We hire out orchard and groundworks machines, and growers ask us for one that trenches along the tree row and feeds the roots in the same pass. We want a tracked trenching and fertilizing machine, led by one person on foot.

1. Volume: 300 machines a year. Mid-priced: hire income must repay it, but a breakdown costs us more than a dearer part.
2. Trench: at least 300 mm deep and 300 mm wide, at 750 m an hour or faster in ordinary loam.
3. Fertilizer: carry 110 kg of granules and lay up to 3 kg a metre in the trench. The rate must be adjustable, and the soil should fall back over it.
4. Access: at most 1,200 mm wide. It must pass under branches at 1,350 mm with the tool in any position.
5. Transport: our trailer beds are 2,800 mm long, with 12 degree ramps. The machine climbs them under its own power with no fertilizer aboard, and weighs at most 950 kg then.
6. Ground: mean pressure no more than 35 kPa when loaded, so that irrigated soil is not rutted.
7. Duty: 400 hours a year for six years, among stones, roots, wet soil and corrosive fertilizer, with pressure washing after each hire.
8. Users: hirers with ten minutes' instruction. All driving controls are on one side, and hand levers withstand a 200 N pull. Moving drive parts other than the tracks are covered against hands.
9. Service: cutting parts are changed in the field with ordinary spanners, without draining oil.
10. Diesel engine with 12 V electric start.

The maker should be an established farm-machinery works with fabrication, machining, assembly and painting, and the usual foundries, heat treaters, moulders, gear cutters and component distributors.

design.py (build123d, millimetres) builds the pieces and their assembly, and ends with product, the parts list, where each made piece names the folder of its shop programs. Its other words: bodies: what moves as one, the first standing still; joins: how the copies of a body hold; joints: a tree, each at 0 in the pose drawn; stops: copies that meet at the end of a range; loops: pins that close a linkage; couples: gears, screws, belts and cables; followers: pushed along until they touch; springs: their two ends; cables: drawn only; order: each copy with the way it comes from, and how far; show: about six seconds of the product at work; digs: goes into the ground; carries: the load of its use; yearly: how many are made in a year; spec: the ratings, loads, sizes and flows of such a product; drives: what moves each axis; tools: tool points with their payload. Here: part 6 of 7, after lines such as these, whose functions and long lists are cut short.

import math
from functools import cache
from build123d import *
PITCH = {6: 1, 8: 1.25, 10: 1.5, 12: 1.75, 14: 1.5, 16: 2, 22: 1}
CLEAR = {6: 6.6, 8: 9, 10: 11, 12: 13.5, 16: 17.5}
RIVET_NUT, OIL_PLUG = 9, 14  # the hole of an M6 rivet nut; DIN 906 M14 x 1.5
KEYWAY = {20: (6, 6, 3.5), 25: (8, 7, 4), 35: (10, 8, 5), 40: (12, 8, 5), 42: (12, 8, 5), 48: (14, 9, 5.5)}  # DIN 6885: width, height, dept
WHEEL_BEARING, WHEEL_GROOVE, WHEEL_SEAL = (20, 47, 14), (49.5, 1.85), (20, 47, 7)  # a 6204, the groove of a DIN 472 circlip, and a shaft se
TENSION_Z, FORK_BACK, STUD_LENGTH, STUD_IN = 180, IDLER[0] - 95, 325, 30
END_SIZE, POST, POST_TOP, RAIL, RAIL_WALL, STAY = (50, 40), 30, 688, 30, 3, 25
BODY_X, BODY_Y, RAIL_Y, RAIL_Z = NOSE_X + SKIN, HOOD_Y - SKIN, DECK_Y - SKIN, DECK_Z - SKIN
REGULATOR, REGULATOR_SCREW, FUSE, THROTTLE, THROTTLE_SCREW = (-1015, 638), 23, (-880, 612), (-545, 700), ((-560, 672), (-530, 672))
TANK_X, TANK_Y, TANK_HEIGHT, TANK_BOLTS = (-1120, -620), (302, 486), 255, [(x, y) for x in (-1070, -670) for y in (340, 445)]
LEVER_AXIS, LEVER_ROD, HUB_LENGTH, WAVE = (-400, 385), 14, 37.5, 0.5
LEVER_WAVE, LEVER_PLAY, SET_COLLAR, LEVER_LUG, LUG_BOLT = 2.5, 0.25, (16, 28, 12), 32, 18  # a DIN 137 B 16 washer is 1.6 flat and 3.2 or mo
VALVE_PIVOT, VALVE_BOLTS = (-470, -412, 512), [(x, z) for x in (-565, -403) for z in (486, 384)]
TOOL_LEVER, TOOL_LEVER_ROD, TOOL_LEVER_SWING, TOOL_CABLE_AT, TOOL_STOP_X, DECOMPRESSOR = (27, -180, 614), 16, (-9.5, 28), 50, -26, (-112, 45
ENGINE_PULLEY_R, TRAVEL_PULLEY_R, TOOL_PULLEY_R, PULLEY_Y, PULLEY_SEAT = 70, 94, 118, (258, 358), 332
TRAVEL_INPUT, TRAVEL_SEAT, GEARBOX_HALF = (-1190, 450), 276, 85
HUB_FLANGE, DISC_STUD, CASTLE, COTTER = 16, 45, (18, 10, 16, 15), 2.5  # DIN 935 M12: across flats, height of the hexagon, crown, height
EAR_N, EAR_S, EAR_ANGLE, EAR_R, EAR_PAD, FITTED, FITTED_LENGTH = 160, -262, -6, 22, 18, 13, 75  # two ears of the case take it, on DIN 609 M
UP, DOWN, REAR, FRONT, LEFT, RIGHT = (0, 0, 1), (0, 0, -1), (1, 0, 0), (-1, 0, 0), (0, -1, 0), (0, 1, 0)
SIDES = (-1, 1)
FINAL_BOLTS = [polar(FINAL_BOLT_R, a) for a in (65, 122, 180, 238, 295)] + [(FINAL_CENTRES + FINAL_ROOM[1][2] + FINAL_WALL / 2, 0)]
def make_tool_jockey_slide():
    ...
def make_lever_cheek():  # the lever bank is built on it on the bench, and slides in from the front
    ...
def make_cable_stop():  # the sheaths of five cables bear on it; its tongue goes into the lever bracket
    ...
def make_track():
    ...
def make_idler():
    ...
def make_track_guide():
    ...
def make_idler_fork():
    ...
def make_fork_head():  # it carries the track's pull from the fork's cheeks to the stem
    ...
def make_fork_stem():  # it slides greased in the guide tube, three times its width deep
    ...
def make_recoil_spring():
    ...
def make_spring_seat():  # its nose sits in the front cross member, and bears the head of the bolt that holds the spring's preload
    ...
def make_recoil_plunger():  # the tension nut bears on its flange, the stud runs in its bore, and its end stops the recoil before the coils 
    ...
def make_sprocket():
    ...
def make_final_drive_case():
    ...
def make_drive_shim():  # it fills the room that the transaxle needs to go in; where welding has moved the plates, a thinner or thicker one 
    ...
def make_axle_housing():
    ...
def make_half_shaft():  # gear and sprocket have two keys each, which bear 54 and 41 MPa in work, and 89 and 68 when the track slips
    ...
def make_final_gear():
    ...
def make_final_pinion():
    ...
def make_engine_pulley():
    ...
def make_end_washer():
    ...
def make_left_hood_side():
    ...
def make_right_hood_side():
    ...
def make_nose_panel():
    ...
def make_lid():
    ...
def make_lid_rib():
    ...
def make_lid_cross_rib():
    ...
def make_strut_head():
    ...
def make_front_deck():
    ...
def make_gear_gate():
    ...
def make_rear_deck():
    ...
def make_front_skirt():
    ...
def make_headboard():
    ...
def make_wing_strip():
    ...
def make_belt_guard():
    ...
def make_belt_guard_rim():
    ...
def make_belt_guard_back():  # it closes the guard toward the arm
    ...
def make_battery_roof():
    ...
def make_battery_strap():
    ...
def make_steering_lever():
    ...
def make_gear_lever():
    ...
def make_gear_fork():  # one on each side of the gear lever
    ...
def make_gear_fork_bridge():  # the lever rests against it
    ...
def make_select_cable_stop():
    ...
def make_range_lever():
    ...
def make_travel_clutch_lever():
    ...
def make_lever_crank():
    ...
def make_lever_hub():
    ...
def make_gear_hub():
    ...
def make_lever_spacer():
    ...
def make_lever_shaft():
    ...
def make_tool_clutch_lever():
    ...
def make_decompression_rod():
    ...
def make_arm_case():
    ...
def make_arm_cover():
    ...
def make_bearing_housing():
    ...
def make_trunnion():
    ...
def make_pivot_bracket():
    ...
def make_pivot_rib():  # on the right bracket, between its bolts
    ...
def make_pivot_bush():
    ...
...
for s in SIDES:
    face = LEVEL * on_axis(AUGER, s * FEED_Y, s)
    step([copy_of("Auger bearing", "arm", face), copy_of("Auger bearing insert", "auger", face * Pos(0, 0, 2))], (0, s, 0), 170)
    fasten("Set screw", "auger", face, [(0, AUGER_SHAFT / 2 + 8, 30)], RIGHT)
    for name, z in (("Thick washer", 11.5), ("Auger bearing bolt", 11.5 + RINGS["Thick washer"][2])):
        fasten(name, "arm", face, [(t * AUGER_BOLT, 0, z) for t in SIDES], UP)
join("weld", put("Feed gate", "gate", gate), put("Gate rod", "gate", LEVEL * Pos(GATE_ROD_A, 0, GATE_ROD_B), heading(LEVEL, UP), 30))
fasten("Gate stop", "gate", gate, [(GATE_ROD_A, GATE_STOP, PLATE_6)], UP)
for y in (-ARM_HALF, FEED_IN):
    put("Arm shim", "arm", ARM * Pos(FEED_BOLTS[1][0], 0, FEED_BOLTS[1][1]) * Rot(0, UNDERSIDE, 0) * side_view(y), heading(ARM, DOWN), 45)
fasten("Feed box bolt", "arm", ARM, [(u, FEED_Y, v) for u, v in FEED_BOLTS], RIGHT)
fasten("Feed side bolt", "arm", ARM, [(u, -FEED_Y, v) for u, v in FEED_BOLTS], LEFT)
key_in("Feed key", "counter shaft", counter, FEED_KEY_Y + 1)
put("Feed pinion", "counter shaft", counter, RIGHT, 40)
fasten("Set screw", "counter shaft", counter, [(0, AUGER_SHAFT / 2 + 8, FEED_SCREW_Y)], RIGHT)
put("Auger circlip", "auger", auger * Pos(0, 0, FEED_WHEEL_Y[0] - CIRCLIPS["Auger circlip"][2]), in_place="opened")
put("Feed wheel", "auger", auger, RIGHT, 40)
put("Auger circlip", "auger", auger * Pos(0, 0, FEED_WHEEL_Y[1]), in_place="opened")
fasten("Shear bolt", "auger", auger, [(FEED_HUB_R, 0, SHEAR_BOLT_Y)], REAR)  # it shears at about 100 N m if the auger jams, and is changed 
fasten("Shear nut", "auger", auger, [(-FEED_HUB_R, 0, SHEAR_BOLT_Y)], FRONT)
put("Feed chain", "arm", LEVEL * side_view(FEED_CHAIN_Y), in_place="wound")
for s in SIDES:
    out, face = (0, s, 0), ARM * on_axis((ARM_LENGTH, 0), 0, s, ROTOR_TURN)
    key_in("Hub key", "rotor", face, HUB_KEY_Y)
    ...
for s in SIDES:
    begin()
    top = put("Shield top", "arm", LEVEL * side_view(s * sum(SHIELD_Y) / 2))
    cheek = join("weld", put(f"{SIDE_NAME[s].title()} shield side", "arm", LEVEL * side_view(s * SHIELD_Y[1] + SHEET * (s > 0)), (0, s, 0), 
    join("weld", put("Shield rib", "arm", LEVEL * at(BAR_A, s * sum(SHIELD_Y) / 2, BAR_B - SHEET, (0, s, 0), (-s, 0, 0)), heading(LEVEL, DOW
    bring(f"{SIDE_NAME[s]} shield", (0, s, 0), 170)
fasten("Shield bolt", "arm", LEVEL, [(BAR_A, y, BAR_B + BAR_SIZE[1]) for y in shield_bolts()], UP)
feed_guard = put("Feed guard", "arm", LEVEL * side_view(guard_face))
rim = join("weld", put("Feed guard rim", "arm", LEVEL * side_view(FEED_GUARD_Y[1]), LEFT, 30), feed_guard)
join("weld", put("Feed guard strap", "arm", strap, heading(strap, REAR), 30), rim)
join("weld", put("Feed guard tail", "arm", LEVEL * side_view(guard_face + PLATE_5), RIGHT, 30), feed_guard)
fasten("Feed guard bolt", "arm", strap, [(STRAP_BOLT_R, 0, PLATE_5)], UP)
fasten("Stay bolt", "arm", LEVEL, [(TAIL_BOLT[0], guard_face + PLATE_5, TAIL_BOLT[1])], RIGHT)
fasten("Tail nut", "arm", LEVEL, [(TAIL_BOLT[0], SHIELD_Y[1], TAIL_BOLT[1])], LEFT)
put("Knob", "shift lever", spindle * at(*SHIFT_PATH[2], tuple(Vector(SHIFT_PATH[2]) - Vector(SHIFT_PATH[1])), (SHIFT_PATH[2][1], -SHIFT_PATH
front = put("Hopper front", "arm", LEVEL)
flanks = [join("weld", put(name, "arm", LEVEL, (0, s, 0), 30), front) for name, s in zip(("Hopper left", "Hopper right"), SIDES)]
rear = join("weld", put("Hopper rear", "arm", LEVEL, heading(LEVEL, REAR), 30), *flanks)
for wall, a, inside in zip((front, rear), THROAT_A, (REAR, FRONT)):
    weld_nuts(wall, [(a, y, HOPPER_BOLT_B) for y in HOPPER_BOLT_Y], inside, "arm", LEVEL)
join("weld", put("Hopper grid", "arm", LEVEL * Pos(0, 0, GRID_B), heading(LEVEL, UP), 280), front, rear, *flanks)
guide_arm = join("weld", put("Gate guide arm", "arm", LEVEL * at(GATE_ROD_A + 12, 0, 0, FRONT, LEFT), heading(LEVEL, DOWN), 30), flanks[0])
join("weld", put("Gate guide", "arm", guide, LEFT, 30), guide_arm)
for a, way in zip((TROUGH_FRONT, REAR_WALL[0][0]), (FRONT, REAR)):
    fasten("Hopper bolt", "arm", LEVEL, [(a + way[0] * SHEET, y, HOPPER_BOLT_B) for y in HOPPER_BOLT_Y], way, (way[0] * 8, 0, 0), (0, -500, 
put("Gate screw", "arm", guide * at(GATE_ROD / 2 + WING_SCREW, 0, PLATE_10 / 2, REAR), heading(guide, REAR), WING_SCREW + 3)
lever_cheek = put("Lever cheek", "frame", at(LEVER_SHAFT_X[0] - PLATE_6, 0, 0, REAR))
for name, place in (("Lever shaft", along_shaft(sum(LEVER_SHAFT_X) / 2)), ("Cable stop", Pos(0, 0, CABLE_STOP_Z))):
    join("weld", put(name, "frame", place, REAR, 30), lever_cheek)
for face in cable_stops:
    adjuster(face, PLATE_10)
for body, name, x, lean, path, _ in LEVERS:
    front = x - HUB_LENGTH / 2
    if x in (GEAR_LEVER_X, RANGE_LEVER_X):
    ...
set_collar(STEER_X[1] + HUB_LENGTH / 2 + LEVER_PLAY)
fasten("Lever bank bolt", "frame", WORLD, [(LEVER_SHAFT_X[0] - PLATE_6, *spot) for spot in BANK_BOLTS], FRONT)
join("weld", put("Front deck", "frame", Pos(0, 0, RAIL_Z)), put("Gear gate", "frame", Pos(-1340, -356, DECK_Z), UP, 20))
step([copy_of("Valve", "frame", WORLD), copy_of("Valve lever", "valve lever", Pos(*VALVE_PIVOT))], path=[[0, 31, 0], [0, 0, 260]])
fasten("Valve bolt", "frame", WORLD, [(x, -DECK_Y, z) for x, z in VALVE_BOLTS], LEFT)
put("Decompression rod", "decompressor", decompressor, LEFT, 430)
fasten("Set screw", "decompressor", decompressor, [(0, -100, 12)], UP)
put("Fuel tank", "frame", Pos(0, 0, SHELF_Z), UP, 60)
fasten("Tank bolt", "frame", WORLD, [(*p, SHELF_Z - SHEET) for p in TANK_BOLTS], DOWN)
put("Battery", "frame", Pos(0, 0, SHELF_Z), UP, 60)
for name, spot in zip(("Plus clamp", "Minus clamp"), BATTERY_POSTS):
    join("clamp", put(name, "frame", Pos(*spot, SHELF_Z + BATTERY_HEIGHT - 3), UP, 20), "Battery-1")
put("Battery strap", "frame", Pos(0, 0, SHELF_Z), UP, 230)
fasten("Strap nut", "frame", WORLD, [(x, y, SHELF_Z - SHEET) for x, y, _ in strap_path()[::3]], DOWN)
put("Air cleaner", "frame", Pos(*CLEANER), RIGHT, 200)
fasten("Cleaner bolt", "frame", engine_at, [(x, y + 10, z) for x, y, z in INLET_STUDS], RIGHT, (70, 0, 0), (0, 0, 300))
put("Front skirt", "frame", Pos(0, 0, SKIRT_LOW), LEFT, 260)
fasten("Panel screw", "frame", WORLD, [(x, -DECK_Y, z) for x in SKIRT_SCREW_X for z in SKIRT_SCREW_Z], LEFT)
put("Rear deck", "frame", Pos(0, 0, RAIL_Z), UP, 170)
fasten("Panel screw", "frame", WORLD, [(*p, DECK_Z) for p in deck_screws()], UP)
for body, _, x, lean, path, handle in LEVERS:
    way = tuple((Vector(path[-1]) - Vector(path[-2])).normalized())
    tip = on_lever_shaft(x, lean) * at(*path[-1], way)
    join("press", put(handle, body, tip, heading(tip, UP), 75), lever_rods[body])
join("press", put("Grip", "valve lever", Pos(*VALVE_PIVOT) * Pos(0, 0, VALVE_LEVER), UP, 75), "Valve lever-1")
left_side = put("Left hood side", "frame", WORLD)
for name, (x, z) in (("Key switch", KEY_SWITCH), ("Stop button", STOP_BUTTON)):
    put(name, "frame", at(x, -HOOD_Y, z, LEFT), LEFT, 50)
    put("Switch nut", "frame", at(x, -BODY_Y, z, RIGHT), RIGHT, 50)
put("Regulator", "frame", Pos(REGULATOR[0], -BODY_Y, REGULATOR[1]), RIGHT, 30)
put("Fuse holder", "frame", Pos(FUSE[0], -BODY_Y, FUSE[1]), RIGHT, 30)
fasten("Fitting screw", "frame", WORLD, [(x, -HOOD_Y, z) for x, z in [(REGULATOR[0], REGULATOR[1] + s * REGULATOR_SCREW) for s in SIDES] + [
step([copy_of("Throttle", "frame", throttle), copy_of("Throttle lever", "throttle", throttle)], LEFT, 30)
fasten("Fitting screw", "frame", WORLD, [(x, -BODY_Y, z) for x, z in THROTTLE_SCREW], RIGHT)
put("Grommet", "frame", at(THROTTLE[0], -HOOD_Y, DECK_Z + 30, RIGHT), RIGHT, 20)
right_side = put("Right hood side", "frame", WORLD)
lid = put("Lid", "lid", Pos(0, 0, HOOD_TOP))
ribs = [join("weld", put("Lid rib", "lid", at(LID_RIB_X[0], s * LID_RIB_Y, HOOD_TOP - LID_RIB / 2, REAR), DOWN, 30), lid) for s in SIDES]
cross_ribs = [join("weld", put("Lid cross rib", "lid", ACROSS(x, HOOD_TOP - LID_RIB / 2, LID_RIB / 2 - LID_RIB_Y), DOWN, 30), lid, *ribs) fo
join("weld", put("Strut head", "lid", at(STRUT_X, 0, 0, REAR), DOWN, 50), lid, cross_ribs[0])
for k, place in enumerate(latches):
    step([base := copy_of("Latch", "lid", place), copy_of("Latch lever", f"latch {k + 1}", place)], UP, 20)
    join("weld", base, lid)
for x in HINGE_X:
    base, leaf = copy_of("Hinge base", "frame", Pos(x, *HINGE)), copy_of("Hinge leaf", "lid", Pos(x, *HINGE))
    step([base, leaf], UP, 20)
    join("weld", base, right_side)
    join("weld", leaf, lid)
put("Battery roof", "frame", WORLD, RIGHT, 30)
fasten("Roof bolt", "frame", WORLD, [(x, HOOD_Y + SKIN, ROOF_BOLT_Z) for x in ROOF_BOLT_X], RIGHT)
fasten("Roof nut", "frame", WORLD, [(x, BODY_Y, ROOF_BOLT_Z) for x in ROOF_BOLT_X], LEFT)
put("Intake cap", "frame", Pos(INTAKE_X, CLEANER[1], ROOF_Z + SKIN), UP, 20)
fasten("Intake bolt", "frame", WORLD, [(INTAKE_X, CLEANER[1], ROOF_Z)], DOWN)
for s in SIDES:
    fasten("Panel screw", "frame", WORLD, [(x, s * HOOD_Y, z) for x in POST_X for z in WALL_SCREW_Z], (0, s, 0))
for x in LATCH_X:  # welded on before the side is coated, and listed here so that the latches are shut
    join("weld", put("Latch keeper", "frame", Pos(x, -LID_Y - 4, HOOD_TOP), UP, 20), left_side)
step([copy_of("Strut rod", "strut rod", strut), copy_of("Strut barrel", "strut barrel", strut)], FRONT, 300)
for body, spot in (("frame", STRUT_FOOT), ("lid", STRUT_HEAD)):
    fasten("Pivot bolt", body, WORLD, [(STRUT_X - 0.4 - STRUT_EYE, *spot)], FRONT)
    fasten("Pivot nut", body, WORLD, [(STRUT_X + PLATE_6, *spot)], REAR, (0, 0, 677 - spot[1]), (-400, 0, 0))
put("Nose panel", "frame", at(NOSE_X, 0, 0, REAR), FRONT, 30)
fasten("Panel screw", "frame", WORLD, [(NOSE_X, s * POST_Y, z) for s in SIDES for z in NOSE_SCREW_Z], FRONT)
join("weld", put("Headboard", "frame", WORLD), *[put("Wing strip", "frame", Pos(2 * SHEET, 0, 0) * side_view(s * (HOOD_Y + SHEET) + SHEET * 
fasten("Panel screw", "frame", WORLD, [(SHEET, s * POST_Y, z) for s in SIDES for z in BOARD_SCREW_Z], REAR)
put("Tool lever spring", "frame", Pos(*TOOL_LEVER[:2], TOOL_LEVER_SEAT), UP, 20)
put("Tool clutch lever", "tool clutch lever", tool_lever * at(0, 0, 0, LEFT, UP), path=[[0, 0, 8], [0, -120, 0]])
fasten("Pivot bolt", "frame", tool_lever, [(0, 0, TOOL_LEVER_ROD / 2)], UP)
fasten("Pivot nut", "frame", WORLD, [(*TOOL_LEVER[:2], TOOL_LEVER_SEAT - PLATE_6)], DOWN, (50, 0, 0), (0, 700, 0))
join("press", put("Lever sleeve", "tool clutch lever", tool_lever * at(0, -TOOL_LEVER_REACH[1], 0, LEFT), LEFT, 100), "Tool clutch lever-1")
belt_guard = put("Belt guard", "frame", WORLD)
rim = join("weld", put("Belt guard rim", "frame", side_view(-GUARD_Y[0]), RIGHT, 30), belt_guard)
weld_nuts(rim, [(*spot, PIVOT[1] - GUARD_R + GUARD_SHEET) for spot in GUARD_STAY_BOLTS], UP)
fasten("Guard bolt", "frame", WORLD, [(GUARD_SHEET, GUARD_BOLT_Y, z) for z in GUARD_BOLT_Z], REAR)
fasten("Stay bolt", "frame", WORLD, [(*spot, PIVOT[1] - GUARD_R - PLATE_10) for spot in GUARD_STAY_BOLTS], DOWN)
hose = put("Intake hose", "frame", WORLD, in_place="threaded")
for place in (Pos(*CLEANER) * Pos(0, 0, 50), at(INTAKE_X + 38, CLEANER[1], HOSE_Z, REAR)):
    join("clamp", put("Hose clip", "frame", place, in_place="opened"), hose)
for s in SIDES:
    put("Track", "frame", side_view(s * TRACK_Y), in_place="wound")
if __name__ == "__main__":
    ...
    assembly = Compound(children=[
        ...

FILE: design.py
        *[place * make_ring(*RINGS["Wheel seal"]) for place in PLACES["Wheel seal"]],  # Wheel seal
        *[place * make_track_guide() for place in PLACES["Track guide"]],  # Track guide
        *[place * make_flange_bolt(*FLANGE_BOLTS["Axle bolt"]) for place in PLACES["Axle bolt"]],  # Axle bolt
        *[place * make_bolt(*BOLTS["Guide bolt"]) for place in PLACES["Guide bolt"]],  # Guide bolt
        *[place * make_recoil_plunger() for place in PLACES["Recoil plunger"]],  # Recoil plunger
        *[place * make_recoil_spring() for place in PLACES["Recoil spring"]],  # Recoil spring
        *[place * make_spring_seat() for place in PLACES["Spring seat"]],  # Spring seat
        *[place * make_bolt(*BOLTS["Recoil bolt"]) for place in PLACES["Recoil bolt"]],  # Recoil bolt
        *[place * make_lock_nut(NUTS["Tension nut"]) for place in PLACES["Tension nut"]],  # Tension nut
        *[place * make_idler_fork() for place in PLACES["Idler fork"]],  # Idler fork
        *[place * make_fork_head() for place in PLACES["Fork head"]],  # Fork head
        *[place * make_fork_stem() for place in PLACES["Fork stem"]],  # Fork stem
        *[place * make_stud(16, STUD_LENGTH) for place in PLACES["Tension stud"]],  # Tension stud
        *[place * make_idler() for place in PLACES["Idler"]],  # Idler
        *[place * make_lock_nut(NUTS["Stud nut"]) for place in PLACES["Stud nut"]],  # Stud nut
        *[place * make_bolt(*BOLTS["Carrier bolt"]) for place in PLACES["Carrier bolt"]],  # Carrier bolt
        *[place * make_travel_gearbox() for place in PLACES["Travel gearbox"]],  # Travel gearbox
        *[place * make_gearbox_change_shaft() for place in PLACES["Gearbox change shaft"]],  # Gearbox change shaft
        *[place * make_gearbox_steering_shaft() for place in PLACES["Gearbox steering shaft"]],  # Gearbox steering shaft
        *[place * make_gearbox_input() for place in PLACES["Gearbox input"]],  # Gearbox input
        *[place * make_gearbox_output() for place in PLACES["Gearbox output"]],  # Gearbox output

        *[place * make_key(*KEYS["Pinion key"]) for place in PLACES["Pinion key"]],  # Pinion key
        *[place * make_final_gear() for place in PLACES["Final gear"]],  # Final gear
        *[place * make_final_pinion() for place in PLACES["Final pinion"]],  # Final pinion
        *[place * make_circlip(*CIRCLIPS["Pinion circlip"]) for place in PLACES["Pinion circlip"]],  # Pinion circlip
        *[place * make_dowel(*DOWELS["Case dowel"]) for place in PLACES["Case dowel"]],  # Case dowel
        *[place * make_final_drive_case() for place in PLACES["Final drive case"]],  # Final drive case
        *[place * make_drive_shim() for place in PLACES["Drive shim"]],  # Drive shim
        *[place * make_bolt(*BOLTS["Final drive bolt"]) for place in PLACES["Final drive bolt"]],  # Final drive bolt
        *[place * make_half_shaft() for place in PLACES["Half shaft"]],  # Half shaft
        *[place * make_inner_ring(*BEARINGS["Axle bearing"]) for place in PLACES["Axle bearing inner"]],  # Axle bearing inner
        *[place * make_outer_ring(*BEARINGS["Axle bearing"]) for place in PLACES["Axle bearing outer"]],  # Axle bearing outer
        *[place * make_circlip(*CIRCLIPS["Axle circlip"]) for place in PLACES["Axle circlip"]],  # Axle circlip
        *[place * make_axle_housing() for place in PLACES["Axle housing"]],  # Axle housing
        *[place * make_ring(*RINGS["Axle seal"]) for place in PLACES["Axle seal"]],  # Axle seal
        *[place * make_key(*KEYS["Final key"]) for place in PLACES["Final key"]],  # Final key
        *[place * make_key(*KEYS["Long key"]) for place in PLACES["Long key"]],  # Long key
        *[place * make_bolt(*BOLTS["Axle housing bolt"]) for place in PLACES["Axle housing bolt"]],  # Axle housing bolt
        *[place * make_sprocket() for place in PLACES["Sprocket"]],  # Sprocket
        *[place * make_end_washer() for place in PLACES["End washer"]],  # End washer
        *[place * make_bolt(*BOLTS["Shaft end bolt"]) for place in PLACES["Shaft end bolt"]],  # Shaft end bolt
        *[place * make_engine() for place in PLACES["Engine"]],  # Engine
        *[place * make_radiator() for place in PLACES["Radiator"]],  # Radiator
        *[place * make_radiator_cover() for place in PLACES["Radiator cover"]],  # Radiator cover
        *[place * make_starter_motor() for place in PLACES["Starter motor"]],  # Starter motor
        *[place * make_silencer() for place in PLACES["Silencer"]],  # Silencer
        *[place * make_flywheel() for place in PLACES["Flywheel"]],  # Flywheel
        *[place * make_decompressor() for place in PLACES["Decompressor"]],  # Decompressor
        *[place * make_washer(12) for place in PLACES["Engine washer"]],  # Engine washer
        *[place * make_bolt(*BOLTS["Engine bolt"]) for place in PLACES["Engine bolt"]],  # Engine bolt
        *[place * make_tailpipe() for place in PLACES["Tailpipe"]],  # Tailpipe
        *[place * make_tailpipe_stay() for place in PLACES["Tailpipe stay"]],  # Tailpipe stay
        *[place * make_ring(*RINGS["Exhaust clip"]) for place in PLACES["Exhaust clip"]],  # Exhaust clip
        *[place * make_bolt(*BOLTS["Exhaust bolt"]) for place in PLACES["Exhaust bolt"]],  # Exhaust bolt
        *[place * make_engine_pulley() for place in PLACES["Engine pulley"]],  # Engine pulley
        *[place * make_key(*KEYS["Clutch key"]) for place in PLACES["Clutch key"]],  # Clutch key
        *[place * make_travel_clutch() for place in PLACES["Travel clutch"]],  # Travel clutch
        *[place * make_travel_clutch_release() for place in PLACES["Travel clutch release"]],  # Travel clutch release
        *[place * make_bolt(*BOLTS["Release bolt"]) for place in PLACES["Release bolt"]],  # Release bolt
        *[place * make_travel_jockey_hub() for place in PLACES["Travel jockey hub"]],  # Travel jockey hub
        *[place * make_travel_jockey() for place in PLACES["Travel jockey"]],  # Travel jockey
        *[place * make_ring(*RINGS["Jockey washer"]) for place in PLACES["Jockey washer"]],  # Jockey washer
        *[place * make_bolt(*BOLTS["Jockey bolt"]) for place in PLACES["Jockey bolt"]],  # Jockey bolt
        *[place * make_tool_jockey_hub() for place in PLACES["Tool jockey hub"]],  # Tool jockey hub
        *[place * make_tool_jockey() for place in PLACES["Tool jockey"]],  # Tool jockey
        *[place * make_travel_belt() for place in PLACES["Travel belt"]],  # Travel belt
        *[place * make_pump() for place in PLACES["Pump"]],  # Pump
        *[place * make_bolt(*BOLTS["Pump bolt"]) for place in PLACES["Pump bolt"]],  # Pump bolt
        *[place * make_oil_tank() for place in PLACES["Oil tank"]],  # Oil tank
        *[place * make_bolt(*BOLTS["Oil tank bolt"]) for place in PLACES["Oil tank bolt"]],  # Oil tank bolt
        *[place * make_arm_case() for place in PLACES["Arm case"]],  # Arm case
        *[place * make_shift_plate() for place in PLACES["Shift plate"]],  # Shift plate
        *[place * make_shift_bush() for place in PLACES["Shift bush"]],  # Shift bush
        *[place * make_dowel(*DOWELS["Shift stop"]) for place in PLACES["Shift stop"]],  # Shift stop
        *[place * make_detent_plunger() for place in PLACES["Detent plunger"]],  # Detent plunger
        *[place * make_detent_ball() for place in PLACES["Detent ball"]],  # Detent ball
        *[place * make_set_screw(OIL_PLUG, 8) for place in PLACES["Oil plug"]],  # Oil plug
        *[place * make_bolt(*BOLTS["Shift plate bolt"]) for place in PLACES["Shift plate bolt"]],  # Shift plate bolt
        *[place * make_shift_arm() for place in PLACES["Shift arm"]],  # Shift arm
        *[place * make_dowel(*DOWELS["Shift finger"]) for place in PLACES["Shift finger"]],  # Shift finger
        *[place * make_input_shaft() for place in PLACES["Input shaft"]],  # Input shaft
        *[place * make_key(*KEYS["Feather key"]) for place in PLACES["Feather key"]],  # Feather key
        *[place * make_sliding_pinion() for place in PLACES["Sliding pinion"]],  # Sliding pinion
        *[place * make_shift_lever() for place in PLACES["Shift lever"]],  # Shift lever
        *[place * make_shift_quadrant() for place in PLACES["Shift quadrant"]],  # Shift quadrant
        *[place * make_dowel(*DOWELS["Shift pin"]) for place in PLACES["Shift pin"]],  # Shift pin
        *[place * make_counter_shaft() for place in PLACES["Counter shaft"]],  # Counter shaft
        *[place * make_key(*KEYS["Counter key"]) for place in PLACES["Counter key"]],  # Counter key
        *[place * make_counter_gear() for place in PLACES["Counter gear"]],  # Counter gear
        *[place * make_chain_pinion() for place in PLACES["Chain pinion"]],  # Chain pinion
        *[place * make_inner_ring(*BEARINGS["Arm bearing"]) for place in PLACES["Arm bearing inner"]],  # Arm bearing inner
        *[place * make_outer_ring(*BEARINGS["Arm bearing"]) for place in PLACES["Arm bearing outer"]],  # Arm bearing outer
        *[place * make_rotor_shaft() for place in PLACES["Rotor shaft"]],  # Rotor shaft
        *[place * make_key(*KEYS["Chain key"]) for place in PLACES["Chain key"]],  # Chain key
        *[place * make_chain_wheel() for place in PLACES["Chain wheel"]],  # Chain wheel
        *[place * make_chain_tensioner() for place in PLACES["Chain tensioner"]],  # Chain tensioner
        *[place * make_bolt(*BOLTS["Tensioner bolt"]) for place in PLACES["Tensioner bolt"]],  # Tensioner bolt
        *[place * make_tool_chain() for place in PLACES["Tool chain"]],  # Tool chain
        *[place * make_arm_cover() for place in PLACES["Arm cover"]],  # Arm cover
        *[place * make_bolt(*BOLTS["Cover bolt"]) for place in PLACES["Cover bolt"]],  # Cover bolt
        *[place * make_bearing_housing() for place in PLACES["Bearing housing"]],  # Bearing housing
        *[place * make_ring(*RINGS["Counter cap"]) for place in PLACES["Counter cap"]],  # Counter cap
        *[place * make_ring(*RINGS["Rotor seal"]) for place in PLACES["Rotor seal"]],  # Rotor seal
        *[place * make_bolt(*BOLTS["Housing bolt"]) for place in PLACES["Housing bolt"]],  # Housing bolt
        *[place * make_bolt(*BOLTS["Cover housing bolt"]) for place in PLACES["Cover housing bolt"]],  # Cover housing bolt
        *[place * make_trunnion() for place in PLACES["Trunnion"]],  # Trunnion
        *[place * make_bolt(*BOLTS["Trunnion bolt"]) for place in PLACES["Trunnion bolt"]],  # Trunnion bolt
        *[place * make_inner_ring(*BEARINGS["Input bearing"]) for place in PLACES["Input bearing inner"]],  # Input bearing inner
        *[place * make_outer_ring(*BEARINGS["Input bearing"]) for place in PLACES["Input bearing outer"]],  # Input bearing outer
        *[place * make_ring(*RINGS["Input seal"]) for place in PLACES["Input seal"]],  # Input seal
        *[place * make_ring(*RINGS["Counter seal"]) for place in PLACES["Counter seal"]],  # Counter seal
        *[place * make_circlip(*CIRCLIPS["Input circlip"]) for place in PLACES["Input circlip"]],  # Input circlip
        *[place * make_ring(*RINGS["Input cap"]) for place in PLACES["Input cap"]],  # Input cap
        *[place * make_share_prow() for place in PLACES["Share prow"]],  # Share prow
        *[place * make_share_shank() for place in PLACES["Share shank"]],  # Share shank
        *[place * make_share_point() for place in PLACES["Share point"]],  # Share point
        *[place * make_fitted_bolt() for place in PLACES["Share bolt"]],  # Share bolt
        *[place * make_lock_nut(NUTS["Share nut"]) for place in PLACES["Share nut"]],  # Share nut
        *[place * make_arm_shim() for place in PLACES["Arm shim"]],  # Arm shim
        *[place * make_pivot_bracket() for place in PLACES["Pivot bracket"]],  # Pivot bracket
        *[place * make_pivot_rib() for place in PLACES["Pivot rib"]],  # Pivot rib
        *[place * make_pivot_bush() for place in PLACES["Pivot bush"]],  # Pivot bush
        *[place * make_grease_nipple() for place in PLACES["Grease nipple"]],  # Grease nipple
        *[place * make_belt_guard_back() for place in PLACES["Belt guard back"]],  # Belt guard back
        *[place * make_bolt(*BOLTS["Bracket bolt"]) for place in PLACES["Bracket bolt"]],  # Bracket bolt
        *[place * make_lock_nut(NUTS["Bracket nut"]) for place in PLACES["Bracket nut"]],  # Bracket nut
        *[place * make_cylinder_barrel() for place in PLACES["Cylinder barrel"]],  # Cylinder barrel
        *[place * make_cylinder_rod() for place in PLACES["Cylinder rod"]],  # Cylinder rod
        *[place * make_cylinder_pin() for place in PLACES["Cylinder pin"]],  # Cylinder pin
        *[place * make_bolt(*BOLTS["Pin bolt"]) for place in PLACES["Pin bolt"]],  # Pin bolt
        *[place * make_tool_clutch() for place in PLACES["Tool clutch"]],  # Tool clutch

        *[place * make_tool_clutch_release() for place in PLACES["Tool clutch release"]],  # Tool clutch release
        *[place * make_bolt(*BOLTS["Release stay bolt"]) for place in PLACES["Release stay bolt"]],  # Release stay bolt
        *[place * make_tool_belt() for place in PLACES["Tool belt"]],  # Tool belt
        *[place * make_tool_jockey_slide() for place in PLACES["Tool jockey slide"]],  # Tool jockey slide
        *[place * make_bolt(*BOLTS["Jockey axle"]) for place in PLACES["Jockey axle"]],  # Jockey axle
        *[place * make_bolt(*BOLTS["Jockey slide bolt"]) for place in PLACES["Jockey slide bolt"]],  # Jockey slide bolt
        *[place * make_left_feed_side() for place in PLACES["Left feed side"]],  # Left feed side
        *[place * make_trough() for place in PLACES["Trough"]],  # Trough
        *[place * make_hopper_bracket() for place in PLACES["Hopper bracket"]],  # Hopper bracket
        *[place * make_chute_back() for place in PLACES["Chute back"]],  # Chute back
        *[place * make_chute_front() for place in PLACES["Chute front"]],  # Chute front
        *[place * make_right_feed_side() for place in PLACES["Right feed side"]],  # Right feed side
        *[place * make_shield_bar() for place in PLACES["Shield bar"]],  # Shield bar
        *[place * make_bracket_rib() for place in PLACES["Bracket rib"]],  # Bracket rib
        *[place * make_chute_mouth() for place in PLACES["Chute mouth"]],  # Chute mouth
        *[place * make_mouth_rib() for place in PLACES["Mouth rib"]],  # Mouth rib
        *[place * make_auger_tube() for place in PLACES["Auger tube"]],  # Auger tube
        *[place * make_right_flight() for place in PLACES["Right flight"]],  # Right flight
        *[place * make_auger_paddle() for place in PLACES["Auger paddle"]],  # Auger paddle
        *[place * make_auger_shaft() for place in PLACES["Auger shaft"]],  # Auger shaft
        *[place * make_bolt(*BOLTS["Auger bolt"]) for place in PLACES["Auger bolt"]],  # Auger bolt
        *[place * make_lock_nut(NUTS["Auger nut"]) for place in PLACES["Auger nut"]],  # Auger nut
        *[place * make_auger_tunnel() for place in PLACES["Auger tunnel"]],  # Auger tunnel
        *[place * make_tunnel_end() for place in PLACES["Tunnel end"]],  # Tunnel end
        *[place * make_gate_rest() for place in PLACES["Gate rest"]],  # Gate rest
        *[place * make_bolt(*BOLTS["Gate rest bolt"]) for place in PLACES["Gate rest bolt"]],  # Gate rest bolt
        *[place * make_bolt(*BOLTS["Tunnel bolt"]) for place in PLACES["Tunnel bolt"]],  # Tunnel bolt
        *[place * make_auger_bearing() for place in PLACES["Auger bearing"]],  # Auger bearing
        *[place * make_auger_bearing_insert() for place in PLACES["Auger bearing insert"]],  # Auger bearing insert
        *[place * make_set_screw(6, 8) for place in PLACES["Set screw"]],  # Set screw
        *[place * make_ring(*RINGS["Thick washer"]) for place in PLACES["Thick washer"]],  # Thick washer
        *[place * make_bolt(*BOLTS["Auger bearing bolt"]) for place in PLACES["Auger bearing bolt"]],  # Auger bearing bolt
        *[place * make_feed_gate() for place in PLACES["Feed gate"]],  # Feed gate
        *[place * make_gate_rod() for place in PLACES["Gate rod"]],  # Gate rod
        *[place * make_bolt(*BOLTS["Gate stop"]) for place in PLACES["Gate stop"]],  # Gate stop
        *[place * make_bolt(*BOLTS["Feed box bolt"]) for place in PLACES["Feed box bolt"]],  # Feed box bolt
        *[place * make_bolt(*BOLTS["Feed side bolt"]) for place in PLACES["Feed side bolt"]],  # Feed side bolt
        *[place * make_key(*KEYS["Feed key"]) for place in PLACES["Feed key"]],  # Feed key
        *[place * make_feed_pinion() for place in PLACES["Feed pinion"]],  # Feed pinion
        *[place * make_feed_wheel() for place in PLACES["Feed wheel"]],  # Feed wheel
        *[place * make_circlip(*CIRCLIPS["Auger circlip"]) for place in PLACES["Auger circlip"]],  # Auger circlip
        *[place * make_bolt(*SPECIAL_BOLTS["Shear bolt"]) for place in PLACES["Shear bolt"]],  # Shear bolt
        *[place * make_lock_nut(NUTS["Shear nut"]) for place in PLACES["Shear nut"]],  # Shear nut
        *[place * make_feed_chain() for place in PLACES["Feed chain"]],  # Feed chain
        *[place * make_key(*KEYS["Hub key"]) for place in PLACES["Hub key"]],  # Hub key
        *[place * make_rotor_hub() for place in PLACES["Rotor hub"]],  # Rotor hub
        *[place * make_dirt_cup() for place in PLACES["Dirt cup"]],  # Dirt cup
        *[place * make_disc_stud() for place in PLACES["Disc stud"]],  # Disc stud
        *[place * make_hub_cap() for place in PLACES["Hub cap"]],  # Hub cap
        *[place * make_bolt(*BOLTS["Cap bolt"]) for place in PLACES["Cap bolt"]],  # Cap bolt
        *[place * make_cutter_disc() for place in PLACES["Cutter disc"]],  # Cutter disc
        *[place * make_left_blade() for place in PLACES["Left blade"]],  # Left blade
        *[place * make_right_blade() for place in PLACES["Right blade"]],  # Right blade
        *[place * make_bolt(*BOLTS["Blade bolt"]) for place in PLACES["Blade bolt"]],  # Blade bolt
        *[place * make_lock_nut(NUTS["Blade nut"]) for place in PLACES["Blade nut"]],  # Blade nut
        *[place * make_castle_nut() for place in PLACES["Castle nut"]],  # Castle nut
        *[place * make_disc_clip() for place in PLACES["Disc clip"]],  # Disc clip
        *[place * make_shield_top() for place in PLACES["Shield top"]],  # Shield top
        *[place * make_left_shield_side() for place in PLACES["Left shield side"]],  # Left shield side
        *[place * make_shield_rib() for place in PLACES["Shield rib"]],  # Shield rib
        *[place * make_right_shield_side() for place in PLACES["Right shield side"]],  # Right shield side
        *[place * make_flange_bolt(*FLANGE_BOLTS["Shield bolt"]) for place in PLACES["Shield bolt"]],  # Shield bolt
        *[place * make_feed_guard() for place in PLACES["Feed guard"]],  # Feed guard
        *[place * make_feed_guard_rim() for place in PLACES["Feed guard rim"]],  # Feed guard rim
        *[place * make_feed_guard_strap() for place in PLACES["Feed guard strap"]],  # Feed guard strap
        *[place * make_feed_guard_tail() for place in PLACES["Feed guard tail"]],  # Feed guard tail
        *[place * make_bolt(*BOLTS["Feed guard bolt"]) for place in PLACES["Feed guard bolt"]],  # Feed guard bolt
        *[place * make_bolt(*BOLTS["Stay bolt"]) for place in PLACES["Stay bolt"]],  # Stay bolt
        *[place * make_lock_nut(NUTS["Tail nut"]) for place in PLACES["Tail nut"]],  # Tail nut
        *[place * make_knob(LEVER_ROD) for place in PLACES["Knob"]],  # Knob
        *[place * make_hopper_front() for place in PLACES["Hopper front"]],  # Hopper front
        *[place * make_hopper_left() for place in PLACES["Hopper left"]],  # Hopper left
        *[place * make_hopper_right() for place in PLACES["Hopper right"]],  # Hopper right
        *[place * make_hopper_rear() for place in PLACES["Hopper rear"]],  # Hopper rear
        *[place * make_hopper_grid() for place in PLACES["Hopper grid"]],  # Hopper grid
        *[place * make_gate_guide_arm() for place in PLACES["Gate guide arm"]],  # Gate guide arm
        *[place * make_gate_guide() for place in PLACES["Gate guide"]],  # Gate guide
        *[place * make_flange_bolt(*FLANGE_BOLTS["Hopper bolt"]) for place in PLACES["Hopper bolt"]],  # Hopper bolt
        *[place * make_wing_screw() for place in PLACES["Gate screw"]],  # Gate screw
        *[place * make_lever_cheek() for place in PLACES["Lever cheek"]],  # Lever cheek
        *[place * make_lever_shaft() for place in PLACES["Lever shaft"]],  # Lever shaft
        *[place * make_cable_stop() for place in PLACES["Cable stop"]],  # Cable stop
        *[place * make_lever_hub() for place in PLACES["Lever hub"]],  # Lever hub
        *[place * make_lever_crank() for place in PLACES["Lever crank"]],  # Lever crank
        *[place * make_travel_clutch_lever() for place in PLACES["Travel clutch lever"]],  # Travel clutch lever
        *[place * make_wave_washer(16, LEVER_WAVE) for place in PLACES["Lever spring"]],  # Lever spring
        *[place * make_gear_hub() for place in PLACES["Gear hub"]],  # Gear hub
        *[place * make_gear_fork() for place in PLACES["Gear fork"]],  # Gear fork
        *[place * make_gear_fork_bridge() for place in PLACES["Gear fork bridge"]],  # Gear fork bridge
        *[place * make_select_cable_stop() for place in PLACES["Select cable stop"]],  # Select cable stop
        *[place * make_gear_lever() for place in PLACES["Gear lever"]],  # Gear lever
        *[place * make_bolt(*BOLTS["Gear pin"]) for place in PLACES["Gear pin"]],  # Gear pin
        *[place * make_lock_nut(NUTS["Gear pin nut"]) for place in PLACES["Gear pin nut"]],  # Gear pin nut
        *[place * make_range_lever() for place in PLACES["Range lever"]],  # Range lever
        *[place * make_set_collar() for place in PLACES["Set collar"]],  # Set collar
        *[place * make_steering_lever() for place in PLACES["Steering lever"]],  # Steering lever
        *[place * make_lever_spacer() for place in PLACES["Lever spacer"]],  # Lever spacer
        *[place * make_bolt(*BOLTS["Lever bank bolt"]) for place in PLACES["Lever bank bolt"]],  # Lever bank bolt
        *[place * make_front_deck() for place in PLACES["Front deck"]],  # Front deck
        *[place * make_gear_gate() for place in PLACES["Gear gate"]],  # Gear gate
        *[place * make_valve() for place in PLACES["Valve"]],  # Valve
        *[place * make_valve_lever() for place in PLACES["Valve lever"]],  # Valve lever
        *[place * make_flange_bolt(*FLANGE_BOLTS["Valve bolt"]) for place in PLACES["Valve bolt"]],  # Valve bolt

        *[place * make_decompression_rod() for place in PLACES["Decompression rod"]],  # Decompression rod
        *[place * make_fuel_tank() for place in PLACES["Fuel tank"]],  # Fuel tank
        *[place * make_bolt(*BOLTS["Tank bolt"]) for place in PLACES["Tank bolt"]],  # Tank bolt
        *[place * make_battery() for place in PLACES["Battery"]],  # Battery
        *[place * make_plus_clamp() for place in PLACES["Plus clamp"]],  # Plus clamp
        *[place * make_minus_clamp() for place in PLACES["Minus clamp"]],  # Minus clamp
        *[place * make_battery_strap() for place in PLACES["Battery strap"]],  # Battery strap
        *[place * make_lock_nut(NUTS["Strap nut"]) for place in PLACES["Strap nut"]],  # Strap nut
        *[place * make_air_cleaner() for place in PLACES["Air cleaner"]],  # Air cleaner
        *[place * make_bolt(*BOLTS["Cleaner bolt"]) for place in PLACES["Cleaner bolt"]],  # Cleaner bolt
        *[place * make_front_skirt() for place in PLACES["Front skirt"]],  # Front skirt
        *[place * make_pan_screw(*PAN_SCREWS["Panel screw"]) for place in PLACES["Panel screw"]],  # Panel screw
        *[place * make_rear_deck() for place in PLACES["Rear deck"]],  # Rear deck
        *[place * make_grip(LEVER_ROD, 66) for place in PLACES["Grip"]],  # Grip
        *[place * make_left_hood_side() for place in PLACES["Left hood side"]],  # Left hood side
        *[place * make_key_switch() for place in PLACES["Key switch"]],  # Key switch
        *[place * make_plain_nut(*PLAIN_NUTS["Switch nut"]) for place in PLACES["Switch nut"]],  # Switch nut
        *[place * make_stop_button() for place in PLACES["Stop button"]],  # Stop button
        *[place * make_regulator() for place in PLACES["Regulator"]],  # Regulator
        *[place * make_fuse_holder() for place in PLACES["Fuse holder"]],  # Fuse holder
        *[place * make_pan_screw(*PAN_SCREWS["Fitting screw"]) for place in PLACES["Fitting screw"]],  # Fitting screw
        *[place * make_throttle() for place in PLACES["Throttle"]],  # Throttle
        *[place * make_throttle_lever() for place in PLACES["Throttle lever"]],  # Throttle lever
        *[place * make_grommet() for place in PLACES["Grommet"]],  # Grommet
        *[place * make_right_hood_side() for place in PLACES["Right hood side"]],  # Right hood side
        *[place * make_lid() for place in PLACES["Lid"]],  # Lid
        *[place * make_lid_rib() for place in PLACES["Lid rib"]],  # Lid rib
        *[place * make_lid_cross_rib() for place in PLACES["Lid cross rib"]],  # Lid cross rib
        *[place * make_strut_head() for place in PLACES["Strut head"]],  # Strut head
        *[place * make_latch() for place in PLACES["Latch"]],  # Latch
        *[place * make_latch_lever() for place in PLACES["Latch lever"]],  # Latch lever
        *[place * make_hinge_base() for place in PLACES["Hinge base"]],  # Hinge base
        *[place * make_hinge_leaf() for place in PLACES["Hinge leaf"]],  # Hinge leaf
        *[place * make_battery_roof() for place in PLACES["Battery roof"]],  # Battery roof
        *[place * make_bolt(*BOLTS["Roof bolt"]) for place in PLACES["Roof bolt"]],  # Roof bolt
        *[place * make_lock_nut(NUTS["Roof nut"]) for place in PLACES["Roof nut"]],  # Roof nut
        *[place * make_intake_cap() for place in PLACES["Intake cap"]],  # Intake cap
        *[place * make_bolt(*BOLTS["Intake bolt"]) for place in PLACES["Intake bolt"]],  # Intake bolt
        *[place * make_latch_keeper() for place in PLACES["Latch keeper"]],  # Latch keeper
        *[place * make_strut_rod() for place in PLACES["Strut rod"]],  # Strut rod
        *[place * make_strut_barrel() for place in PLACES["Strut barrel"]],  # Strut barrel
        *[place * make_bolt(*BOLTS["Pivot bolt"]) for place in PLACES["Pivot bolt"]],  # Pivot bolt
        *[place * make_lock_nut(NUTS["Pivot nut"]) for place in PLACES["Pivot nut"]],  # Pivot nut
        *[place * make_nose_panel() for place in PLACES["Nose panel"]],  # Nose panel
        *[place * make_headboard() for place in PLACES["Headboard"]],  # Headboard
        *[place * make_wing_strip() for place in PLACES["Wing strip"]],  # Wing strip
        *[place * make_wave_washer(8) for place in PLACES["Tool lever spring"]],  # Tool lever spring
        *[place * make_tool_clutch_lever() for place in PLACES["Tool clutch lever"]],  # Tool clutch lever
        *[place * make_grip(TOOL_LEVER_ROD, 86) for place in PLACES["Lever sleeve"]],  # Lever sleeve
        *[place * make_belt_guard() for place in PLACES["Belt guard"]],  # Belt guard
        *[place * make_belt_guard_rim() for place in PLACES["Belt guard rim"]],  # Belt guard rim
        *[place * make_flange_bolt(*FLANGE_BOLTS["Guard bolt"]) for place in PLACES["Guard bolt"]],  # Guard bolt
        *[place * make_intake_hose() for place in PLACES["Intake hose"]],  # Intake hose
        *[place * make_ring(*RINGS["Hose clip"]) for place in PLACES["Hose clip"]],  # Hose clip
        *[place * make_track() for place in PLACES["Track"]],  # Track
    ])

GREEN, CREAM, BLACK, ZINC, STEEL, DARK = "#35a040 paint", "#f1e6c0 paint", "#232527 paint", "zinc steel", "steel", "blackened steel"
S235, S355, DC01, C45, GEAR_STEEL, IRON = "mild steel S235", "structural steel S355", "steel DC01", "steel C45", "case-hardening steel 16MnCr5", "ductile iron"
MADE = {
    (S355, BLACK): ["Track beam", "Front cross member", "Rear cross member", "Cross member cap", "Main plate", "End member", "Engine rail", "Cylinder lug", "Guide tube", "Carrier bracket",
                    "Track guide", "Idler fork", "Fork head", "Fork stem", "Guard stay", "Arm cover", "Pivot bracket", "Pivot rib", "Cutter disc", "Left feed side", "Right feed side", "Shield bar",
                    "Main plate doubler", "Travel jockey post", "Tool jockey bracket", "Tool jockey slide", "Share prow", "Share shank", "Dirt cup"],
    ("wear steel 450 HB", BLACK): ["Share point"],
    (S235, BLACK): ["Shelf", "Shelf arm", "Battery stop", "Roof post", "Hub cap", "Trough", "Hopper bracket", "Chute back", "Chute front", "Chute mouth", "Auger tube", "Battery strap", "Tailpipe", "Tailpipe stay",
                    "Auger tunnel", "Tunnel end", "Bracket rib", "Mouth rib", "Auger paddle"],
    (DC01, BLACK): ["Belt floor", "Belt guard back", "Flywheel pan", "Flywheel pan side"],
    ("spring steel", BLACK): ["Recoil spring"],
    (DC01, ZINC): ["Drive shim", "Arm shim"],
    (S235, GREEN): ["Front post", "Rear post", "Side rail", "Inner deck rail", "Outer deck rail", "Skirt rail", "Deck stay", "Skirt stay", "Guard post", "Deck tab", "Lever bracket", "Lever lug",
                    "Tool lever bracket", "Tool cable stop", "Headboard", "Lid rib", "Lid cross rib", "Strut foot", "Strut head", "Left shield side", "Right shield side", "Shield top",
                    "Gate guide", "Gate guide arm", "Feed gate", "Gate rest", "Wing strip", "Hopper grid"],
    (S355, GREEN): ["Shield rib"],
    (DC01, GREEN): ["Left hood side", "Right hood side", "Nose panel", "Lid", "Front deck", "Rear deck", "Gear gate", "Front skirt", "Rear skirt", "Hopper front", "Hopper rear", "Hopper left", "Hopper right"],
    (DC01, CREAM): ["Belt guard", "Belt guard rim", "Feed guard", "Feed guard rim", "Battery roof"],
    (S235, CREAM): ["Feed guard strap", "Feed guard tail"],
    (S235, ZINC): ["Lever cheek", "Cable stop", "Lever crank", "Lever hub", "Gear hub", "Gear fork", "Gear fork bridge", "Select cable stop", "Lever spacer", "Lever shaft",
                   "End washer", "Shift plate", "Shift bush"],
    ("alloy steel 42CrMo4", ZINC): ["Decompression rod"],  # quenched and tempered after bending
    (S355, ZINC): ["Steering lever", "Gear lever", "Range lever", "Travel clutch lever", "Shift lever", "Shift quadrant"],  # the levers are of bright drawn bar
    ("alloy steel 42CrMo4", "#4f9fcf paint"): ["Tool clutch lever"],  # quenched and tempered
    (S355, STEEL): ["Shift arm"],
    (IRON, BLACK): ["Roller", "Idler", "Sprocket", "Arm case", "Trunnion", "Rotor hub"],
    ("cast iron", BLACK): ["Final drive case", "Axle housing", "Engine pulley", "Bearing housing"],
    (C45, DARK): ["Recoil plunger", "Spring seat"],
    (C45, STEEL): ["Wheel axle", "Cylinder pin", "Chain pinion", "Chain wheel"],
    ("alloy steel 42CrMo4", STEEL): ["Half shaft", "Input shaft", "Counter shaft", "Rotor shaft"],
    (GEAR_STEEL, STEEL): ["Final gear", "Final pinion", "Sliding pinion", "Counter gear"],
    ("alloy steel 42CrMo4", BLACK): ["Left blade", "Right blade"],
    ("stainless steel 420", "stainless steel"): ["Auger shaft"],
    ("stainless steel 304", "stainless steel"): ["Gate rod"],
    ("phosphor bronze", "bronze"): ["Pivot bush"],
}


def bought(name, finish, grams=None, material="steel", **more):
    return {"bought": name, "finish": finish, "material": material, **({"grams": grams} if grams else {}), **more}


def threads(d, spots, way, depth, male=False):
    return [{"male": male, "d": d, "pitch": PITCH[d], "from": list(spot), "to": list(Vector(spot) + Vector(way) * depth)} for spot in spots]


ENGINE = "horizontal single-cylinder water-cooled diesel engine 22 kW 2200 rpm with 12 V starter, alternator, stop solenoid, fuel lift pump and SAE A-A pump drive"
GEARBOX = "crawler gearbox, 6 forward and 2 reverse speeds, with two steering clutches and brakes"
TRAVEL_CLUTCH, TOOL_CLUTCH = "over-centre clutch and brake pulley 188 mm 2 x B", "over-centre clutch pulley 236 mm 3 x B"
TRAVEL_IDLER, TOOL_IDLER = "flat jockey pulley 150 x 44 with sealed bearings, M12 hub", "flat jockey pulley 150 x 60 with sealed bearings, bore 12"
STRUT, PLUNGER_UNIT, LATCH = "gas strut 8 x 18, 200 N, stroke 215", "ball plunger M8 x 16, 45 N", "weld-on toggle latch 90"
CYLINDER, VALVE = "double-acting hydraulic cylinder 50 x 28 x 260, 160 bar, with counterbalance valve and 10 L/min restrictors", "hand valve 40 L/min, spring centred, with 140 bar relief"
ENGINE_GREY, RUBBER = "#4a4f52 paint", "black rubber"
BLACKENED = ("Carrier bolt", "Blade bolt", "Blade nut", "Cap bolt", "Cover bolt", "Feed box bolt", "Feed side bolt", "Housing bolt", "Trunnion bolt", "Auger bearing bolt",
             "Cover housing bolt", "Share nut", "Recoil bolt", "Tension nut", "Stud nut")
BEARING_NAMES = {"Wheel bearing": "ball bearing 6204-2RS C3 20 x 47 x 14", "Axle bearing": "ball bearing 6208-2RS C3 40 x 80 x 18", "Arm bearing": "ball bearing 6208 C3 40 x 80 x 18",
                 "Input bearing": "ball bearing 6207-2RS C3 35 x 72 x 17"}

pieces = {name: {"folder": name.lower().replace(" ", "_"), "material": material, "finish": finish} for (material, finish), names in MADE.items() for name in names}
pieces |= {name: {"bought": f"ISO4017 M{d}x{length}", "finish": DARK if name in BLACKENED else ZINC} for name, (d, length) in BOLTS.items()}
pieces |= {name: bought(f"hexagon flange bolt DIN 6921 M{d} x {length}, class 8.8", ZINC, threads=threads(d, [(0, 0, 0)], DOWN, length, True)) for name, (d, length) in FLANGE_BOLTS.items()}
pieces |= {name: {"bought": f"ISO7040 M{d}", "finish": DARK if name in BLACKENED else ZINC} for name, d in NUTS.items()}
pieces |= {name: {"bought": f"ISO7045 M{d}x{length}", "finish": ZINC} for name, (d, length) in PAN_SCREWS.items()}
pieces |= {name: bought(f"hardened dowel pin ISO 8734 {d} m6 x {length}", STEEL) for name, (d, length) in DOWELS.items()}
pieces |= {name: bought(f"parallel key DIN 6885 A {KEYWAY[d][0]}x{KEYWAY[d][1]}x{length}", STEEL) for name, (d, length) in KEYS.items()}

pieces |= {f"{name} {ring}": bought(sold, STEEL) for name, sold in BEARING_NAMES.items() for ring in ("inner", "outer")}
pieces |= {name: bought("radial shaft seal NBR {} x {} x {}".format(*size), RUBBER, 30, "rubber NBR") for name, size in RINGS.items() if name.endswith("seal")}
pieces |= {name: bought("end cover NBR {1} x {2}".format(*size), RUBBER, 30, "rubber NBR") for name, size in RINGS.items() if name.endswith("cap")}
pieces |= {
    "Rivet nut": bought("steel rivet nut M6 x 14, flush head", ZINC, threads=threads(6, [(0, 0, 0)], UP, 14)),
    "Rotor seal": bought("cassette seal NBR {} x {} x {} with dirt lips and its own hardened sleeve".format(*RINGS["Rotor seal"]), RUBBER, 90, "rubber NBR"),
    "Gate screw": bought(f"wing screw DIN 316 M6 x {WING_SCREW}", ZINC, threads=threads(6, [(0, 0, 0)], DOWN, WING_SCREW, True)),
    "Disc stud": bought(f"hexagon bolt M12 x {DISC_STUD}, class 10.9, with a pin hole", ZINC, threads=threads(12, [(0, 0, 0)], DOWN, DISC_STUD, True)),
    "Castle nut": bought("castle nut DIN 935 M12", ZINC, threads=threads(12, [(0, 0, 0)], UP, CASTLE[1])),
    "Disc clip": bought("spring retaining clip (R-clip) DIN 11024, 2.5 mm wire", ZINC, material="spring steel", flexible=True),
    "Weld nut": bought("weld nut DIN 929 M8", STEEL, threads=threads(8, [(0, 0, 0)], UP, 6.5)),
    "Cable adjuster": bought("cable adjuster M8 x 22", ZINC, threads=threads(8, [(0, 0, 0)], UP, 22, True)),
    "Adjuster nut": {"bought": "ISO4035 M8", "finish": ZINC},
    "Cable bush": bought(f"flanged nylon bush, press-in, 6 x {CLEAR[8]} x {RAIL}", "black plastic", material="PA6"),
    "Thick washer": bought("washer DIN 7349 10.5 x 25 x 4", ZINC),
    "Oil plug": bought("socket plug DIN 906 M14 x 1.5", ZINC, threads=threads(OIL_PLUG, [(0, 0, 0)], DOWN, 8, True)),
    "Grease nipple": bought("grease nipple DIN 71412 A M6", ZINC, threads=threads(6, [(0, 0, 0)], DOWN, 5.5, True)),
    "Detent plunger": bought(PLUNGER_UNIT, DARK, threads=threads(8, [(0, 0, 0)], DOWN, 16, True)),
    "Detent ball": bought(PLUNGER_UNIT, STEEL),
    "Strut barrel": bought(STRUT, BLACK, 200),
    "Strut rod": bought(STRUT, DARK, 130),
    "Set screw": {"bought": "ISO4026 M6x8"},
    "Tension stud": {"bought": f"ROD M16x{STUD_LENGTH}", "finish": DARK},
    "Engine washer": {"bought": "ISO7089 M12"},
    "Lever spring": bought("wave spring washer DIN 137 B 16, 17 x 30 x 1.6", DARK, material="spring steel"),
    "Set collar": bought("set collar DIN 705 A 16", ZINC, threads=threads(6, [(0, SET_COLLAR[0] / 2, SET_COLLAR[2] / 2)], RIGHT, 6)),
    "Tool lever spring": {"bought": "DIN137 M8"},
    "Axle circlip": bought("retaining clip DIN 471 40 x 1.75", DARK, material="spring steel", flexible=True),
    "Input circlip": bought("retaining clip DIN 471 35 x 1.5", DARK, material="spring steel", flexible=True),
    "Pinion circlip": bought("retaining clip DIN 471 25 x 1.2", DARK, material="spring steel", flexible=True),
    "Auger circlip": bought("retaining clip DIN 471 20 x 1.2", DARK, material="spring steel"),
    "Wheel circlip": bought("retaining clip for bores DIN 472 47 x 1.75", DARK, material="spring steel", flexible=True),
    "Wheel seal": bought("radial shaft seal with dirt lip DIN 3760 AS NBR {} x {} x {}".format(*WHEEL_SEAL), RUBBER, 18, "rubber NBR"),
    "Hose clip": bought("worm-drive hose clip 40-60", ZINC, flexible=True),
    "Exhaust clip": bought("exhaust band clip 35", ZINC, flexible=True),
    "Hose clamp": bought("twin hose clamp DIN 3015-3, 12 mm, with cover plate", "black plastic", 45, "PP"),
    "Jockey washer": bought("washer DIN 7349 13 x 30 x 6", ZINC),
    "Travel jockey hub": bought(TRAVEL_IDLER, ZINC, 350, threads=threads(12, [(0, 0, 0)], UP, 24)),
    "Travel jockey": bought(TRAVEL_IDLER, ZINC, 1400),
    "Tool jockey hub": bought(TOOL_IDLER, ZINC, 400),
    "Tool jockey": bought(TOOL_IDLER, ZINC, 1750),
    "Track": bought("rubber track 180 x 72 x 36 with steel cords and cores", "#343637 rubber", 19000, "rubber NR"),
    "Travel belt": bought("banded cogged V-belt 2 x BX64", RUBBER, 800, "rubber CR"),
    "Tool belt": bought("banded cogged V-belt 3 x BX93", RUBBER, 1700, "rubber CR"),
    "Tool chain": bought("heavy roller chain 20AH, 44 links", DARK, 6100),
    "Chain tensioner": bought("sprung ratchet chain tensioner with a PA66 slipper, for 20A chain", DARK, 900),
    "Feed chain": bought("roller chain 08B, 64 links", DARK, 560),
    "Feed pinion": bought("chain sprocket 08B, 14 teeth, bore 20", STEEL, threads=threads(6, [(0, 10, FEED_SCREW_Y)], RIGHT, 8)),
    "Feed wheel": bought("shear-bolt sprocket 08B, 23 teeth, plain bore 20, cross hole 6", STEEL),
    "Shear bolt": bought("shear bolt ISO 4018 M6 x 45, class 4.6 and no stronger", ZINC, threads=threads(6, [(0, 0, 0)], DOWN, 45, True)),
    "Share bolt": bought(f"fitted bolt DIN 609 M12 x {FITTED_LENGTH}, class 10.9, shank {FITTED} k6", DARK, threads=threads(12, [(0, 0, -FITTED_LENGTH)], UP, 20, True)),
    "Right flight": bought("screw flight 100 x 30, pitch 30, two turns, right hand, mild steel", BLACK, material=S235),
    "Auger bearing": bought("flange bearing unit UCFL204", BLACK, 300),
    "Auger bearing insert": bought("flange bearing unit UCFL204", STEEL, 85, threads=threads(6, [(0, 10, 28)], RIGHT, 4.5)),
    "Engine": bought(ENGINE, ENGINE_GREY, 118000, "cast iron", threads=threads(12, ENGINE_FEET, UP, 24) + threads(8, [*PUMP_STUDS, *INLET_STUDS, EXHAUST_STUD], LEFT, 24)),
    "Flywheel": bought(ENGINE, ENGINE_GREY, 45000, "cast iron", threads=threads(12, [(0, 0, PULLEY_SEAT - 1)], DOWN, 28)),
    "Radiator": bought(ENGINE, BLACK, 14000),
    "Radiator cover": bought(ENGINE, CREAM, 500),
    "Starter motor": bought(ENGINE, DARK, 7000),
    "Silencer": bought(ENGINE, DARK, 4000),
    "Decompressor": bought(ENGINE, ZINC, 100, threads=threads(6, [(0, -100, 4)], UP, 7)),
    "Travel gearbox": bought(GEARBOX, ENGINE_GREY, 46000, "cast iron", threads=[t for s in SIDES for t in threads(10, from_axle(FINAL_BOLTS, s), (0, -s, 0), 26)]
                             + threads(8, [(INPUT_AT[0] + TRAVEL_ANCHOR[0], -TRAVEL_NOSE, INPUT_AT[1] + TRAVEL_ANCHOR[1])], RIGHT, 20)),
    "Gearbox input": bought(GEARBOX, STEEL, 2200, threads=threads(12, [(0, 0, TRAVEL_SEAT - 1)], DOWN, 28)),
    "Gearbox output": bought(GEARBOX, STEEL, 3600),
    "Gearbox change shaft": bought(GEARBOX, STEEL, 2900),
    "Gearbox steering shaft": bought(GEARBOX, STEEL, 4600),
    "Travel clutch": bought(TRAVEL_CLUTCH, ENGINE_GREY, 8000, "cast iron"),
    "Travel clutch release": bought(TRAVEL_CLUTCH, ZINC, 700),
    "Tool clutch": bought(TOOL_CLUTCH, ENGINE_GREY, 15000, "cast iron"),
    "Tool clutch release": bought(TOOL_CLUTCH, ZINC, 700),
    "Pump": bought("gear pump 6 mL a turn, 160 bar, SAE A-A flange", "aluminium", 2200, "aluminium"),
    "Oil tank": bought("hydraulic tank 8 L with filler and return filter", BLACK, 11000),
    "Valve": bought(VALVE, BLACK, 3500, "cast iron", threads=threads(8, [(x, -RAIL_Y, z) for x, z in VALVE_BOLTS], RIGHT, 14)),
    "Valve lever": bought(VALVE, ZINC, 220),
    "Cylinder barrel": bought(CYLINDER, "#b3262a paint", 4700),
    "Cylinder rod": bought(CYLINDER, "chrome", 2450),
    "Battery": bought("lead-acid starter battery 12 V 70 Ah, case L3", "black plastic", 17000, "PP"),
    "Plus clamp": bought("battery terminal clamp with insulating cap and a 30 A fuse for the light lead", "#c0281e plastic", 90, "brass"),
    "Minus clamp": bought("battery terminal clamp", "brass", 60, "brass"),
    "Fuel tank": bought("steel diesel tank 22 L with cap and tap", "#3a3d40 paint", 5500, threads=threads(8, [(*p, 0) for p in TANK_BOLTS], UP, 16)),
    "Air cleaner": bought("oil-bath air cleaner with inlet pipe", BLACK, 2500),
    "Intake hose": bought("intake hose, 46 mm bore", "#d5d9de plastic", 350, "TPU"),
    "Intake cap": bought("air pre-cleaner with rain cap", "#33373b plastic", 400, "PP", threads=threads(8, [(0, 0, 0)], UP, 18)),
    "Key switch": bought("ignition key switch 12 V 30 A, off, run and start", DARK, 120, threads=threads(22, [(0, 0, 0)], DOWN, 45, True)),
    "Stop button": bought("latching stop button 12 V 10 A, normally closed", "chrome", 70, threads=threads(22, [(0, 0, 0)], DOWN, 40, True)),
    "Switch nut": bought("panel nut M22 x 1", ZINC, 10, threads=threads(22, [(0, 0, 0)], UP, 6)),
    "Regulator": bought("rectifier regulator 14 V 15 A, potted", "aluminium", 250, "aluminium", threads=threads(6, [(0, 0, s * REGULATOR_SCREW) for s in SIDES], RIGHT, 13)),
    "Fuse holder": bought("blade fuse holder with 20 A fuse", "black plastic", 30, "PA6", threads=threads(6, [(0, 0, 0)], RIGHT, 13)),
    "Throttle": bought("friction hand throttle", "#55595c paint", 220, "zinc", threads=threads(6, THROTTLE_STUDS, LEFT, 12)),
    "Throttle lever": bought("friction hand throttle", ZINC, 60),
    "Hinge base": bought("weld-on hinge 60", GREEN, material=S235),
    "Hinge leaf": bought("weld-on hinge 60", GREEN, material=S235),
    "Latch": bought(LATCH, "chrome", material="stainless steel 304"),
    "Latch lever": bought(LATCH, "chrome", material="stainless steel 304"),
    "Latch keeper": bought("weld-on keeper for a toggle latch", "chrome", material="stainless steel 304"),
    "Grommet": bought("rubber grommet for a 12 mm hole", RUBBER, material="rubber EPDM"),
    "Knob": bought("push-on ball knob 32, bore 14", "black plastic", 20, "TPE"),
    "Grip": bought("push-on lever grip 70, bore 14", "black plastic", 20, "TPE"),
    "Lever sleeve": bought("push-on lever grip 90, bore 16", "black plastic", 30, "TPE"),
}


def hinge(name, on, centre, axis=RIGHT, moves=None, **more):
    return {"name": name, "type": "hinge", "on": on, "moves": moves or name, "at": list(centre), "axis": list(axis), **more}


def slide(name, on, moves, centre, axis, travel, **more):
    return {"name": name, "type": "slide", "on": on, "moves": moves, "at": list(centre), "axis": list(axis), "range": list(travel), **more}


def across(centre, y=0):
    return [centre[0], y, centre[1]]


def stop(joint, value, *between):
    return {"joint": joint, "at": value, "between": list(between)}


# At 2200 rpm the rotor makes 343 rpm, cutting upward, the auger 330, and the machine 0.88 km/h. The blades cut 342 wide and 355 deep, and the share takes the strip of 134 between the discs.
# Each track has its own steering clutch and brake, and runs both ways through eight gears; the couples hold one working gear with every clutch in
joints, couples, stops, springs = [], [], [], []
